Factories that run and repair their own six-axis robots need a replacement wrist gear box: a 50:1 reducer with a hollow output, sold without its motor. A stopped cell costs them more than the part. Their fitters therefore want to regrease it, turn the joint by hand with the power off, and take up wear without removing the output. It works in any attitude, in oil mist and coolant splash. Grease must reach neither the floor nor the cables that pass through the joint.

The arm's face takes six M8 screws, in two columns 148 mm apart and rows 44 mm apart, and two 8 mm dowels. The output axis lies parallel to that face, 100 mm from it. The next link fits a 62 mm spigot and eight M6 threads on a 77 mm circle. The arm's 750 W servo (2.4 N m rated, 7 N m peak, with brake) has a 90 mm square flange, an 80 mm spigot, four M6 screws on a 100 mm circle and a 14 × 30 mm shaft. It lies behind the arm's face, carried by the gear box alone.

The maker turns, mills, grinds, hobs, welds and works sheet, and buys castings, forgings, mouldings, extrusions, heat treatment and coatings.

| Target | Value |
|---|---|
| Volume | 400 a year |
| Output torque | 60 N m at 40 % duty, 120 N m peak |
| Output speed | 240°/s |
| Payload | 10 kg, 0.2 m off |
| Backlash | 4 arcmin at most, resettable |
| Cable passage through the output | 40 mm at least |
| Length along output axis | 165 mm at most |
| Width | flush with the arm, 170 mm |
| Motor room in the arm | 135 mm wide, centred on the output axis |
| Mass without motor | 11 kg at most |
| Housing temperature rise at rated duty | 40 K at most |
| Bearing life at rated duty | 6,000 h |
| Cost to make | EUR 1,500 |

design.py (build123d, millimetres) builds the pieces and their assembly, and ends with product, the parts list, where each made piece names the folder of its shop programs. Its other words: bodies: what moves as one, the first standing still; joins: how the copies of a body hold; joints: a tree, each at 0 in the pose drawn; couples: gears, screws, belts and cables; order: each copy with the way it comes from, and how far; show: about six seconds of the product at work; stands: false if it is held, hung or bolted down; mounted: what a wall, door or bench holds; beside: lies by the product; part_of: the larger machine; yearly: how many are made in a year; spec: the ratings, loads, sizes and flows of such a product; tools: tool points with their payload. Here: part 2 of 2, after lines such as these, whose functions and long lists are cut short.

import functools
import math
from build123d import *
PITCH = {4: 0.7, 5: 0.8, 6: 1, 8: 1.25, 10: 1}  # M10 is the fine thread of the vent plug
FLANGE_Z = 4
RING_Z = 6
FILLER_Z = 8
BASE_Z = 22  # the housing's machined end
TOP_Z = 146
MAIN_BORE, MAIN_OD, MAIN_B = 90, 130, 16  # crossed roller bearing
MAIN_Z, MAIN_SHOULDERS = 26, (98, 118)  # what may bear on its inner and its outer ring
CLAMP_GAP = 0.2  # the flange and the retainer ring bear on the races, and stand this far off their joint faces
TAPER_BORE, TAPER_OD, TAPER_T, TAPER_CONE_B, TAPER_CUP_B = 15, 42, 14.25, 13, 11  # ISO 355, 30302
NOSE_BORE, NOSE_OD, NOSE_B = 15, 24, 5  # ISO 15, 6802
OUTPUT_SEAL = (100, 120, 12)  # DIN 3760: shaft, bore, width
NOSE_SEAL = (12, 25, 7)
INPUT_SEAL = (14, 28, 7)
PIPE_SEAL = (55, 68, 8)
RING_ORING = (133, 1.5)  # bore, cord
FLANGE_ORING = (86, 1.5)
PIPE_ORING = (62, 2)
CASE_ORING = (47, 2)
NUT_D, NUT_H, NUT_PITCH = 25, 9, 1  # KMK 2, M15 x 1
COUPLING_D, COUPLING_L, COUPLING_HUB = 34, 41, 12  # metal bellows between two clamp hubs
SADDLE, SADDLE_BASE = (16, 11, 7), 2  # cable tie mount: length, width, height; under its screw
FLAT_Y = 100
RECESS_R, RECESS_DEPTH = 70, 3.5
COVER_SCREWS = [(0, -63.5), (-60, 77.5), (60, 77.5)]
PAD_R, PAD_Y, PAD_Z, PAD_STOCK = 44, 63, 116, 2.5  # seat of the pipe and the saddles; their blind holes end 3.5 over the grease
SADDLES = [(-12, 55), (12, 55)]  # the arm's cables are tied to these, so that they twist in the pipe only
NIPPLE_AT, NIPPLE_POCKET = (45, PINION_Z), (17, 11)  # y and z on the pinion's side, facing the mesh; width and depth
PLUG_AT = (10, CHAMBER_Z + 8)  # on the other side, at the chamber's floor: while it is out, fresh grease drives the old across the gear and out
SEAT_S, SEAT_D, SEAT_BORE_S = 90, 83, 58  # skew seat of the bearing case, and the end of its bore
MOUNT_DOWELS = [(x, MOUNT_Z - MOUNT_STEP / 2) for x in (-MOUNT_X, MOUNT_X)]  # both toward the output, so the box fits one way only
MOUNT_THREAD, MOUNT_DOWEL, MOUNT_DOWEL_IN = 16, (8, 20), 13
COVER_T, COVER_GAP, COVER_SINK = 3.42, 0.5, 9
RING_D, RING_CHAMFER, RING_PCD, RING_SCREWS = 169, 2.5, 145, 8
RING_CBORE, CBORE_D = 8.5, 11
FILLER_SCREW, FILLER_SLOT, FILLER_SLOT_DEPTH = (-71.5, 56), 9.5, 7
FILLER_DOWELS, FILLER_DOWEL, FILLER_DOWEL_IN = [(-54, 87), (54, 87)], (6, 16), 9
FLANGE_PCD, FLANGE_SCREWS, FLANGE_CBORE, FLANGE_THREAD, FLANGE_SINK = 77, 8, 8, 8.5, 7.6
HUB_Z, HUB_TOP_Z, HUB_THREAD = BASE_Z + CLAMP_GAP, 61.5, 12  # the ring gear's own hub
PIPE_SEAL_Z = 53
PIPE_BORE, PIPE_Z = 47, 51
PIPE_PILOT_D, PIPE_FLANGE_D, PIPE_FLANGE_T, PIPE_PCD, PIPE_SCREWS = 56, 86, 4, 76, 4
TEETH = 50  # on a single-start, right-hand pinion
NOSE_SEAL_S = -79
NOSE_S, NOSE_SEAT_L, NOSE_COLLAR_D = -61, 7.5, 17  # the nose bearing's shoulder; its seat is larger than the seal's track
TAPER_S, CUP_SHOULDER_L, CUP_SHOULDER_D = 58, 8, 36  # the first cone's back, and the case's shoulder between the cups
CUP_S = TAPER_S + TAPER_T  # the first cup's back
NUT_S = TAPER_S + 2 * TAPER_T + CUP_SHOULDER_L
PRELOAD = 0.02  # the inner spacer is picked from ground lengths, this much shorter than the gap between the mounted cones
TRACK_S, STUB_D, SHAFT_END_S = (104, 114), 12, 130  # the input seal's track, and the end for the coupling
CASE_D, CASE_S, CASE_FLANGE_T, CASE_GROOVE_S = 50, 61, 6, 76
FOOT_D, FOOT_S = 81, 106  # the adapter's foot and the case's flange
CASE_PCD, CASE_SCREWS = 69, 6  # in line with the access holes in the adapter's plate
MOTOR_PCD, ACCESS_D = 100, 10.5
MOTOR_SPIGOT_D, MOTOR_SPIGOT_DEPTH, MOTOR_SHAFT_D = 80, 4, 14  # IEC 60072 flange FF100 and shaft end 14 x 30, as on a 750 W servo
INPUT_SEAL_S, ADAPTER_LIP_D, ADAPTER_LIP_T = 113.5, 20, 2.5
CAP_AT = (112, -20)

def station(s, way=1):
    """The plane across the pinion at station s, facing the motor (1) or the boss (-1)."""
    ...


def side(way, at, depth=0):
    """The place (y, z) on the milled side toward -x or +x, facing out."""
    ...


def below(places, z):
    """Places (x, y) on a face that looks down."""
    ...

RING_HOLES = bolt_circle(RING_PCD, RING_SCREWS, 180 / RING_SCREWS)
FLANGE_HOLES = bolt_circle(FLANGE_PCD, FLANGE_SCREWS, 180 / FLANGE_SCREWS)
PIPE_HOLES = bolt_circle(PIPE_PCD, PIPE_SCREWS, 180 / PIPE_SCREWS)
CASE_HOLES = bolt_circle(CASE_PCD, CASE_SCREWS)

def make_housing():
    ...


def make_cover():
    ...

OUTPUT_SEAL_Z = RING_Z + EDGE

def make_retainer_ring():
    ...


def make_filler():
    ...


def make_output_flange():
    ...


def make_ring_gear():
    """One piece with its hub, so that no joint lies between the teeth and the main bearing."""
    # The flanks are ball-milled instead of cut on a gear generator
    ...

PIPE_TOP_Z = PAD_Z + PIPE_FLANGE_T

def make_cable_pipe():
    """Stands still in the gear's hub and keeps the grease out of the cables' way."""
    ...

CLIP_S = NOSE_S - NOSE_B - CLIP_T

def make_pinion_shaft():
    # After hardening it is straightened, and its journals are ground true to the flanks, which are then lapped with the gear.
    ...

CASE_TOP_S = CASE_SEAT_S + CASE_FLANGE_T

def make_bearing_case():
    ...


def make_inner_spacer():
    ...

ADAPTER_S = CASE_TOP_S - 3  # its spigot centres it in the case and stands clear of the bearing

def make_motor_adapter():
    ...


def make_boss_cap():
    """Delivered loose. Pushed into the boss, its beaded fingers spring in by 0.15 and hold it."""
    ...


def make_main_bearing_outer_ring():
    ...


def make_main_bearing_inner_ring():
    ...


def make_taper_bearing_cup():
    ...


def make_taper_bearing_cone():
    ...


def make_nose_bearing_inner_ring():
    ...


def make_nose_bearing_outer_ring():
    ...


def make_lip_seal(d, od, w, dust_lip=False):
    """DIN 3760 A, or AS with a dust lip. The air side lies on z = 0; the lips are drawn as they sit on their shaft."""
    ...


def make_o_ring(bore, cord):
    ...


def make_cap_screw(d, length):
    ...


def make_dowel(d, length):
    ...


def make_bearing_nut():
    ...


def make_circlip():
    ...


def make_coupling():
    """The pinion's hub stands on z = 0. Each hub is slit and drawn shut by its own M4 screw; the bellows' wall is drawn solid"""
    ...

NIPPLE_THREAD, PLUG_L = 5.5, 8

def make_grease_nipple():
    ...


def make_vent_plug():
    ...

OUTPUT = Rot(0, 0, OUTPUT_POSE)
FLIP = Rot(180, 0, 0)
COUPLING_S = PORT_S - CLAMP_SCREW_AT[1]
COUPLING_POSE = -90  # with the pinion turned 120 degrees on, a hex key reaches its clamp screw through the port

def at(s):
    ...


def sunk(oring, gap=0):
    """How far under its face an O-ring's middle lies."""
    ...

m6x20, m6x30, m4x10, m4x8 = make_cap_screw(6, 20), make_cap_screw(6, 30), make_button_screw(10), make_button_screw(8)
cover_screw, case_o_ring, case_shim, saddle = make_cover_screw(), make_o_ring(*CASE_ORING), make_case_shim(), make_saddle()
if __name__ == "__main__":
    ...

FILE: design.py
    cup, cone = make_taper_bearing_cup(), make_taper_bearing_cone()
    filler_dowel, mount_dowel = make_dowel(*FILLER_DOWEL), make_dowel(*MOUNT_DOWEL)
    tapers = [at(CUP_S) * FLIP, at(CUP_S + CUP_SHOULDER_L)]
    assembly = Compound(children=[
        Location() * make_housing(),  # Housing-1
        Pos(0, 0, TOP_Z - RECESS_DEPTH) * make_cover(),  # Cover-1
        *[Pos(x, y, TOP_Z - RECESS_DEPTH + COVER_T - 0.02) * cover_screw for x, y in COVER_SCREWS],  # Cover screw
        Pos(0, 0, RING_Z) * make_retainer_ring(),  # Retainer ring-1
        *[place * m6x20 for place in below(RING_HOLES, RING_Z + RING_CBORE)],  # Ring screw
        Pos(0, 0, BASE_Z + sunk(RING_ORING, CLAMP_GAP)) * make_o_ring(*RING_ORING),  # Ring O-ring-1
        Pos(0, 0, OUTPUT_SEAL_Z) * make_lip_seal(*OUTPUT_SEAL, dust_lip=True),  # Output seal-1
        Pos(0, 0, FILLER_Z) * make_filler(),  # Filler-1
        Pos(*FILLER_SCREW, FILLER_Z + FILLER_SLOT_DEPTH) * FLIP * make_cap_screw(5, 16),  # Filler screw-1
        *[place * filler_dowel for place in below(FILLER_DOWELS, BASE_Z + FILLER_DOWEL_IN)],  # Filler dowel
        *[Pos(x, FLAT_Y - MOUNT_DOWEL_IN, z) * Rot(-90, 0, 0) * mount_dowel for x, z in MOUNT_DOWELS],  # Mounting dowel
        Pos(0, 0, MAIN_Z) * make_main_bearing_outer_ring(),  # Main bearing outer ring-1
        Pos(0, 0, MAIN_Z) * make_main_bearing_inner_ring(),  # Main bearing inner ring-1
        OUTPUT * make_output_flange(),  # Output flange-1
        *[OUTPUT * place * m6x20 for place in below(FLANGE_HOLES, FLANGE_Z + FLANGE_CBORE)],  # Flange screw
        Pos(0, 0, BASE_Z - sunk(FLANGE_ORING, CLAMP_GAP)) * make_o_ring(*FLANGE_ORING),  # Flange O-ring-1
        OUTPUT * Pos(0, 0, HUB_Z) * make_ring_gear(),  # Ring gear-1
        Pos(0, 0, PIPE_SEAL_Z) * make_lip_seal(*PIPE_SEAL),  # Pipe seal-1
        Pos(0, 0, PIPE_Z) * make_cable_pipe(),  # Cable pipe-1
        *[Pos(x, y, PIPE_TOP_Z) * m4x10 for x, y in PIPE_HOLES],  # Pipe screw
        Pos(0, 0, PAD_Z - sunk(PIPE_ORING)) * make_o_ring(*PIPE_ORING),  # Pipe O-ring-1
        *[Pos(x, y, PAD_Z) * saddle for x, y in SADDLES],  # Cable saddle
        *[Pos(x, y, PAD_Z + SADDLE_BASE) * m4x8 for x, y in SADDLES],  # Saddle screw
        side(-1, NIPPLE_AT, NIPPLE_POCKET[1]) * make_grease_nipple(),  # Grease nipple-1
        side(1, PLUG_AT) * make_vent_plug(),  # Vent plug-1
        at(0) * make_pinion_shaft(),  # Pinion shaft-1
        *[place * cup for place in tapers],  # Taper bearing cup
        *[place * cone for place in tapers],  # Taper bearing cone
        at(TAPER_S + TAPER_CONE_B + PRELOAD / 2) * make_inner_spacer(),  # Inner spacer-1
        at(NUT_S) * make_bearing_nut(),  # Bearing nut-1
        at(CASE_S) * make_bearing_case(),  # Bearing case-1
        *[at(SEAT_S) * Rot(0, 0, turn) * case_shim for turn in (0, 180)],  # Case shim
        *[at(s) * case_o_ring for s in (CASE_GROOVE_S, CASE_TOP_S - sunk(CASE_ORING))],  # Case O-ring
        at(NOSE_S - NOSE_B) * make_nose_bearing_inner_ring(),  # Nose bearing inner ring-1
        at(NOSE_S - NOSE_B) * make_nose_bearing_outer_ring(),  # Nose bearing outer ring-1
        at(CLIP_S) * make_circlip(),  # Circlip-1
        at(NOSE_SEAL_S) * make_lip_seal(*NOSE_SEAL),  # Nose seal-1
        at(ADAPTER_S) * make_motor_adapter(),  # Motor adapter-1
        at(INPUT_SEAL_S) * FLIP * make_lip_seal(*INPUT_SEAL),  # Input seal-1
        *[at(FOOT_S) * Pos(x, y) * m6x30 for x, y in CASE_HOLES],  # Adapter screw
        at(COUPLING_S) * Rot(0, 0, COUPLING_POSE) * make_coupling(),  # Coupling-1
        Pos(*CAP_AT) * make_boss_cap(),  # Boss cap-1
    ])


# ================================================================ product
def made(name, material, finish, **more):
    return {name: {"folder": name.lower().replace(" ", "_"), "material": material, "finish": finish, **more}}


def lip_seal(size, grams, kind="A"):
    return {"bought": "rotary shaft seal {} x {} x {}, type {}, nbr".format(*size, kind), "material": "rubber NBR", "finish": "black rubber", "grams": grams}


def o_ring(size):
    return {"bought": "ORING {}x{}".format(*size), "material": "rubber NBR", "finish": "black rubber"}


def dowel(size):
    return {"bought": "hardened dowel pin {} m6 x {}, steel, ISO 8734".format(*size), "material": "hardened steel, 60 HRC", "finish": "ground steel"}


def bearing(name, grams):
    return {"bought": name, "material": "bearing steel 100Cr6", "finish": "ground steel", "grams": grams}


def black_screw(name):
    return {"bought": name, "finish": "blackened steel"}


def copies(name, count):
    return [f"{name}-{k + 1}" for k in range(count)]


def put(names, way, travel):
    return {"put": [names] if isinstance(names, str) else names, "from": way, "travel": travel}


YELLOW = "#e8be1e paint"
MAIN_BEARING = f"crossed roller bearing {MAIN_BORE} x {MAIN_OD} x {MAIN_B}, split outer ring, 45.3 kN"
TAPER_BEARING = f"taper roller bearing 30302, {TAPER_BORE} x {TAPER_OD} x {TAPER_T}"
UP, DOWN, BACK, LEFT, RIGHT = [0, 0, 1], [0, 0, -1], [0, 1, 0], [-1, 0, 0], [1, 0, 0]
MOTOR_WAY, BOSS_WAY = list(station(0).z_dir), list(station(0, -1).z_dir)

# The gear box is sold without its motor: the servo, its brake and its encoder belong to the arm, and so do the cables that pass through the pipe.
product = {
    "name": "Robot wrist gear box, hollow output, 50:1",
    "yearly": 400,
    "part_of": "six-axis industrial robot arm",
    "pieces": {
        **made("Housing", "aluminium A356", YELLOW, inside="aluminium"),
        **made("Cover", "aluminium 5052-H32", YELLOW),
        **made("Retainer ring", "aluminium 6061-T6", YELLOW),
        **made("Filler", "aluminium 6061-T6", YELLOW),
        **made("Output flange", "steel C45", "bright steel"),
        **made("Ring gear", "case-hardening steel 16MnCr5", "blackened steel"),
        **made("Cable pipe", "steel C45", "blackened steel"),
        **made("Pinion shaft", "case-hardening steel 16MnCr5", "blackened steel"),
        **made("Bearing case", "steel C45", "blackened steel"),
        **made("Inner spacer", "steel C45", "ground steel"),
        **made("Case shim", "steel DC01", "bright steel"),
        **made("Motor adapter", "aluminium 6061-T6", "aluminium"),
        **made("Boss cap", "acetal (POM)", "#e8be1e plastic"),
        "Main bearing outer ring": bearing(MAIN_BEARING, 400),
        "Main bearing inner ring": bearing(MAIN_BEARING, 350),
        "Taper bearing cup": bearing(TAPER_BEARING, 31),
        "Taper bearing cone": bearing(TAPER_BEARING, 64),
        "Nose bearing inner ring": {"bought": "BEARING 6802"},
        "Nose bearing outer ring": {"bought": "BEARING 6802"},
        "Output seal": lip_seal(OUTPUT_SEAL, 92, "AS"),  # with a dust lip against coolant splash
        "Pipe seal": lip_seal(PIPE_SEAL, 22),
        "Input seal": lip_seal(INPUT_SEAL, 7),
        "Nose seal": lip_seal(NOSE_SEAL, 6),
        "Ring O-ring": o_ring(RING_ORING),
        "Flange O-ring": o_ring(FLANGE_ORING),
        "Pipe O-ring": o_ring(PIPE_ORING),
        "Case O-ring": o_ring(CASE_ORING),
        "Cover screw": {"bought": "ISO10642 M4x10", "finish": "bright steel"},
        "Ring screw": black_screw("ISO4762 M6x20"),
        "Flange screw": black_screw("ISO4762 M6x20"),
        "Adapter screw": black_screw("ISO4762 M6x30"),
        "Filler screw": black_screw("ISO4762 M5x16"),
        "Pipe screw": black_screw("ISO7380 M4x10"),
        "Saddle screw": black_screw("ISO7380 M4x8"),
        "Filler dowel": dowel(FILLER_DOWEL),
        "Mounting dowel": dowel(MOUNT_DOWEL),
        "Coupling": {"bought": f"metal bellows coupling {COUPLING_D} x {COUPLING_L}, clamp hubs bored {STUB_D} and {MOTOR_SHAFT_D}, no backlash, 5 N m rated, 10 peak, 0.15 offset",
                     "material": "aluminium hubs, stainless steel bellows", "finish": "aluminium", "grams": 60},
        "Cable saddle": {"bought": "cable tie saddle mount {} x {} x {}, for an M4 screw, nylon".format(*SADDLE), "material": "PA6", "finish": "black plastic", "grams": 0.9},
        "Circlip": {"bought": "shaft circlip DIN 471 15 x 1, groove 14.3 x 1.1", "material": "spring steel", "finish": "blackened spring steel", "grams": 0.7},
        "Bearing nut": {"bought": "bearing lock nut KMK 2, M15x1, 25 x 9, with its own locking screw", "material": "steel C45", "finish": "bright steel", "grams": 18,
                        "threads": [{"male": False, "d": TAPER_BORE, "pitch": NUT_PITCH, "from": [0, 0, 0], "to": [0, 0, NUT_H]}]},
        "Grease nipple": {"bought": "grease nipple M6, DIN 71412 A, straight", "material": "zinc steel", "finish": "zinc steel", "grams": 3.1,
                          "threads": [{"male": True, "d": 6, "pitch": PITCH[6], "from": [0, 0, -NIPPLE_THREAD], "to": [0, 0, 0]}]},
        "Vent plug": {"bought": "taper screw plug DIN906 M10x1, steel, hexagon socket 5", "material": "mild steel S235", "finish": "blackened steel", "grams": 3.9,
                      "threads": [{"male": True, "d": 10, "pitch": PITCH[10], "from": [0, 0, 0], "to": [0, 0, -PLUG_L]}]},
    },
    "bodies": {
        "housing": ["Housing-1"],
        "output": ["Output flange-1", "Ring gear-1", "Main bearing inner ring-1", "Flange O-ring-1", "Pipe seal-1", *copies("Flange screw", FLANGE_SCREWS)],
        "pinion": ["Pinion shaft-1", *copies("Taper bearing cone", 2), "Inner spacer-1", "Bearing nut-1", "Nose bearing inner ring-1", "Circlip-1", "Coupling-1"],
    },
    "joins": [
        ["Main bearing inner ring-1", "Ring gear-1", "press"],
        ["Nose bearing inner ring-1", "Pinion shaft-1", "press"],
        ["Output seal-1", "Retainer ring-1", "press"],
        ["Pipe seal-1", "Ring gear-1", "press"],
        ["Input seal-1", "Motor adapter-1", "press"],
        ["Nose seal-1", "Housing-1", "press"],
        ["Circlip-1", "Pinion shaft-1", "snap"],
        ["Coupling-1", "Pinion shaft-1", "clamp"],
        *[[name, "Pinion shaft-1", "press"] for name in copies("Taper bearing cone", 2)],
        *[[name, "Housing-1", "press"] for name in copies("Filler dowel", 2) + copies("Mounting dowel", 2)],
    ],
    "joints": [
        {"name": "input", "type": "hinge", "on": "housing", "moves": "pinion", "at": list(station(TAPER_S).origin), "axis": MOTOR_WAY},
        {"name": "output", "type": "hinge", "on": "housing", "moves": "output", "at": [0, 0, MAIN_Z + MAIN_B / 2], "axis": UP},
    ],
    "couples": [{"follows": "output", "drive": "input", "ratio": 1 / TEETH, "between": ["Ring gear-1", "Pinion shaft-1"]}],
    # Screws go in with medium thread locker, the nipple and the plug with thread sealant; neither is listed as a join
    # The gears, and the pinion's and the output's bearings, run in extreme-pressure grease, which is not drawn
    # A tube of sealant for the cover and a push button for the motor's brake come with the gear box; neither is drawn
    "order": [
        {"put": ["Housing-1"]},
        put(copies("Mounting dowel", 2), BACK, 20),
        put(copies("Filler dowel", 2), DOWN, 20),
        put(copies("Case shim", 2), MOTOR_WAY, 20),
        {"group": "cartridge", "steps": [
            {"put": ["Pinion shaft-1"]},
            put(["Taper bearing cone-1", "Taper bearing cup-1"], MOTOR_WAY, 80),
            put("Inner spacer-1", MOTOR_WAY, 70),
            put("Bearing case-1", MOTOR_WAY, 80),
            put(["Taper bearing cone-2", "Taper bearing cup-2"], MOTOR_WAY, 60),
            put("Bearing nut-1", MOTOR_WAY, 50),
            put("Case O-ring-1", BOSS_WAY, 175),
            put(["Nose bearing inner ring-1", "Nose bearing outer ring-1"], BOSS_WAY, 30),
            put("Circlip-1", BOSS_WAY, 25)]},
        put("@cartridge", MOTOR_WAY, 195),
        put("Case O-ring-2", MOTOR_WAY, 45),
        {"group": "adapter", "steps": [{"put": ["Motor adapter-1"]}, put("Input seal-1", BOSS_WAY, 25)]},
        put("@adapter", MOTOR_WAY, 50),
        put(copies("Adapter screw", CASE_SCREWS), MOTOR_WAY, 95),
        put("Coupling-1", MOTOR_WAY, 55),  # on the arm it is clamped to the motor's shaft first, and then to the pinion through the port
        put("Nose seal-1", BOSS_WAY, 25),
        {"group": "gear", "steps": [
            {"put": ["Ring gear-1"]},
            put("Pipe seal-1", UP, 25),
            put(["Main bearing inner ring-1", "Main bearing outer ring-1"], DOWN, 25)]},
        put("@gear", DOWN, 60),
        put("Ring O-ring-1", DOWN, 30),
        put("Retainer ring-1", DOWN, 30),
        put(copies("Ring screw", RING_SCREWS), DOWN, 40),
        put("Output seal-1", DOWN, 25),
        {"group": "flange", "steps": [{"put": ["Output flange-1"]}, put("Flange O-ring-1", UP, 10)]},
        put("@flange", DOWN, 35),
        put(copies("Flange screw", FLANGE_SCREWS), DOWN, 35),
        put("Filler-1", DOWN, 25),
        put("Filler screw-1", DOWN, 35),
        put("Pipe O-ring-1", UP, 40),
        put("Cable pipe-1", UP, 100),
        put(copies("Pipe screw", PIPE_SCREWS), UP, 45),
        put(copies("Cable saddle", len(SADDLES)), UP, 45),
        put(copies("Saddle screw", len(SADDLES)), UP, 45),
        put("Grease nipple-1", LEFT, 25),
        put("Vent plug-1", RIGHT, 15),
        put("Cover-1", UP, 15),
        put(copies("Cover screw", len(COVER_SCREWS)), UP, 20),
        put("Boss cap-1", UP, 20),
    ],
    "stands": False,  # in use its flat side is bolted to the arm
    "mounted": ["Housing-1"],
    "beside": ["Boss cap-1"],
    "tools": [{"on": "Output flange-1", "at": [0, 0, FLANGE_Z], "payload_kg": 10}],
    "show": [
        {"move": {"input": 180 * TEETH}, "seconds": 3},
        {"move": {"input": -90 * TEETH}, "seconds": 3},
        {"move": {"input": 0}, "seconds": 1.5},
    ],
    "spec": {
        "grams": 9400,
        "mates": [["Motor adapter-1", f"PCD {MOTOR_PCD}"], ["Output flange-1", f"PCD {FLANGE_PCD}"]],
        # Duty, as on a robot's wrist: 60 N m at 240 degrees/s for 40 % of a cycle, which warms the housing by under 40 K; not for running without rest.
        "work": [{"drive": "input", "by": "motor", "out": "output", "travel": 360 / TEETH, "newtons": 60000, "rated": 2400}],  # rated: the arm's 750 W servo
        "loads": [{"joint": "output", "newton_metres": 120}],  # the peak; 60 is rated
    },
}
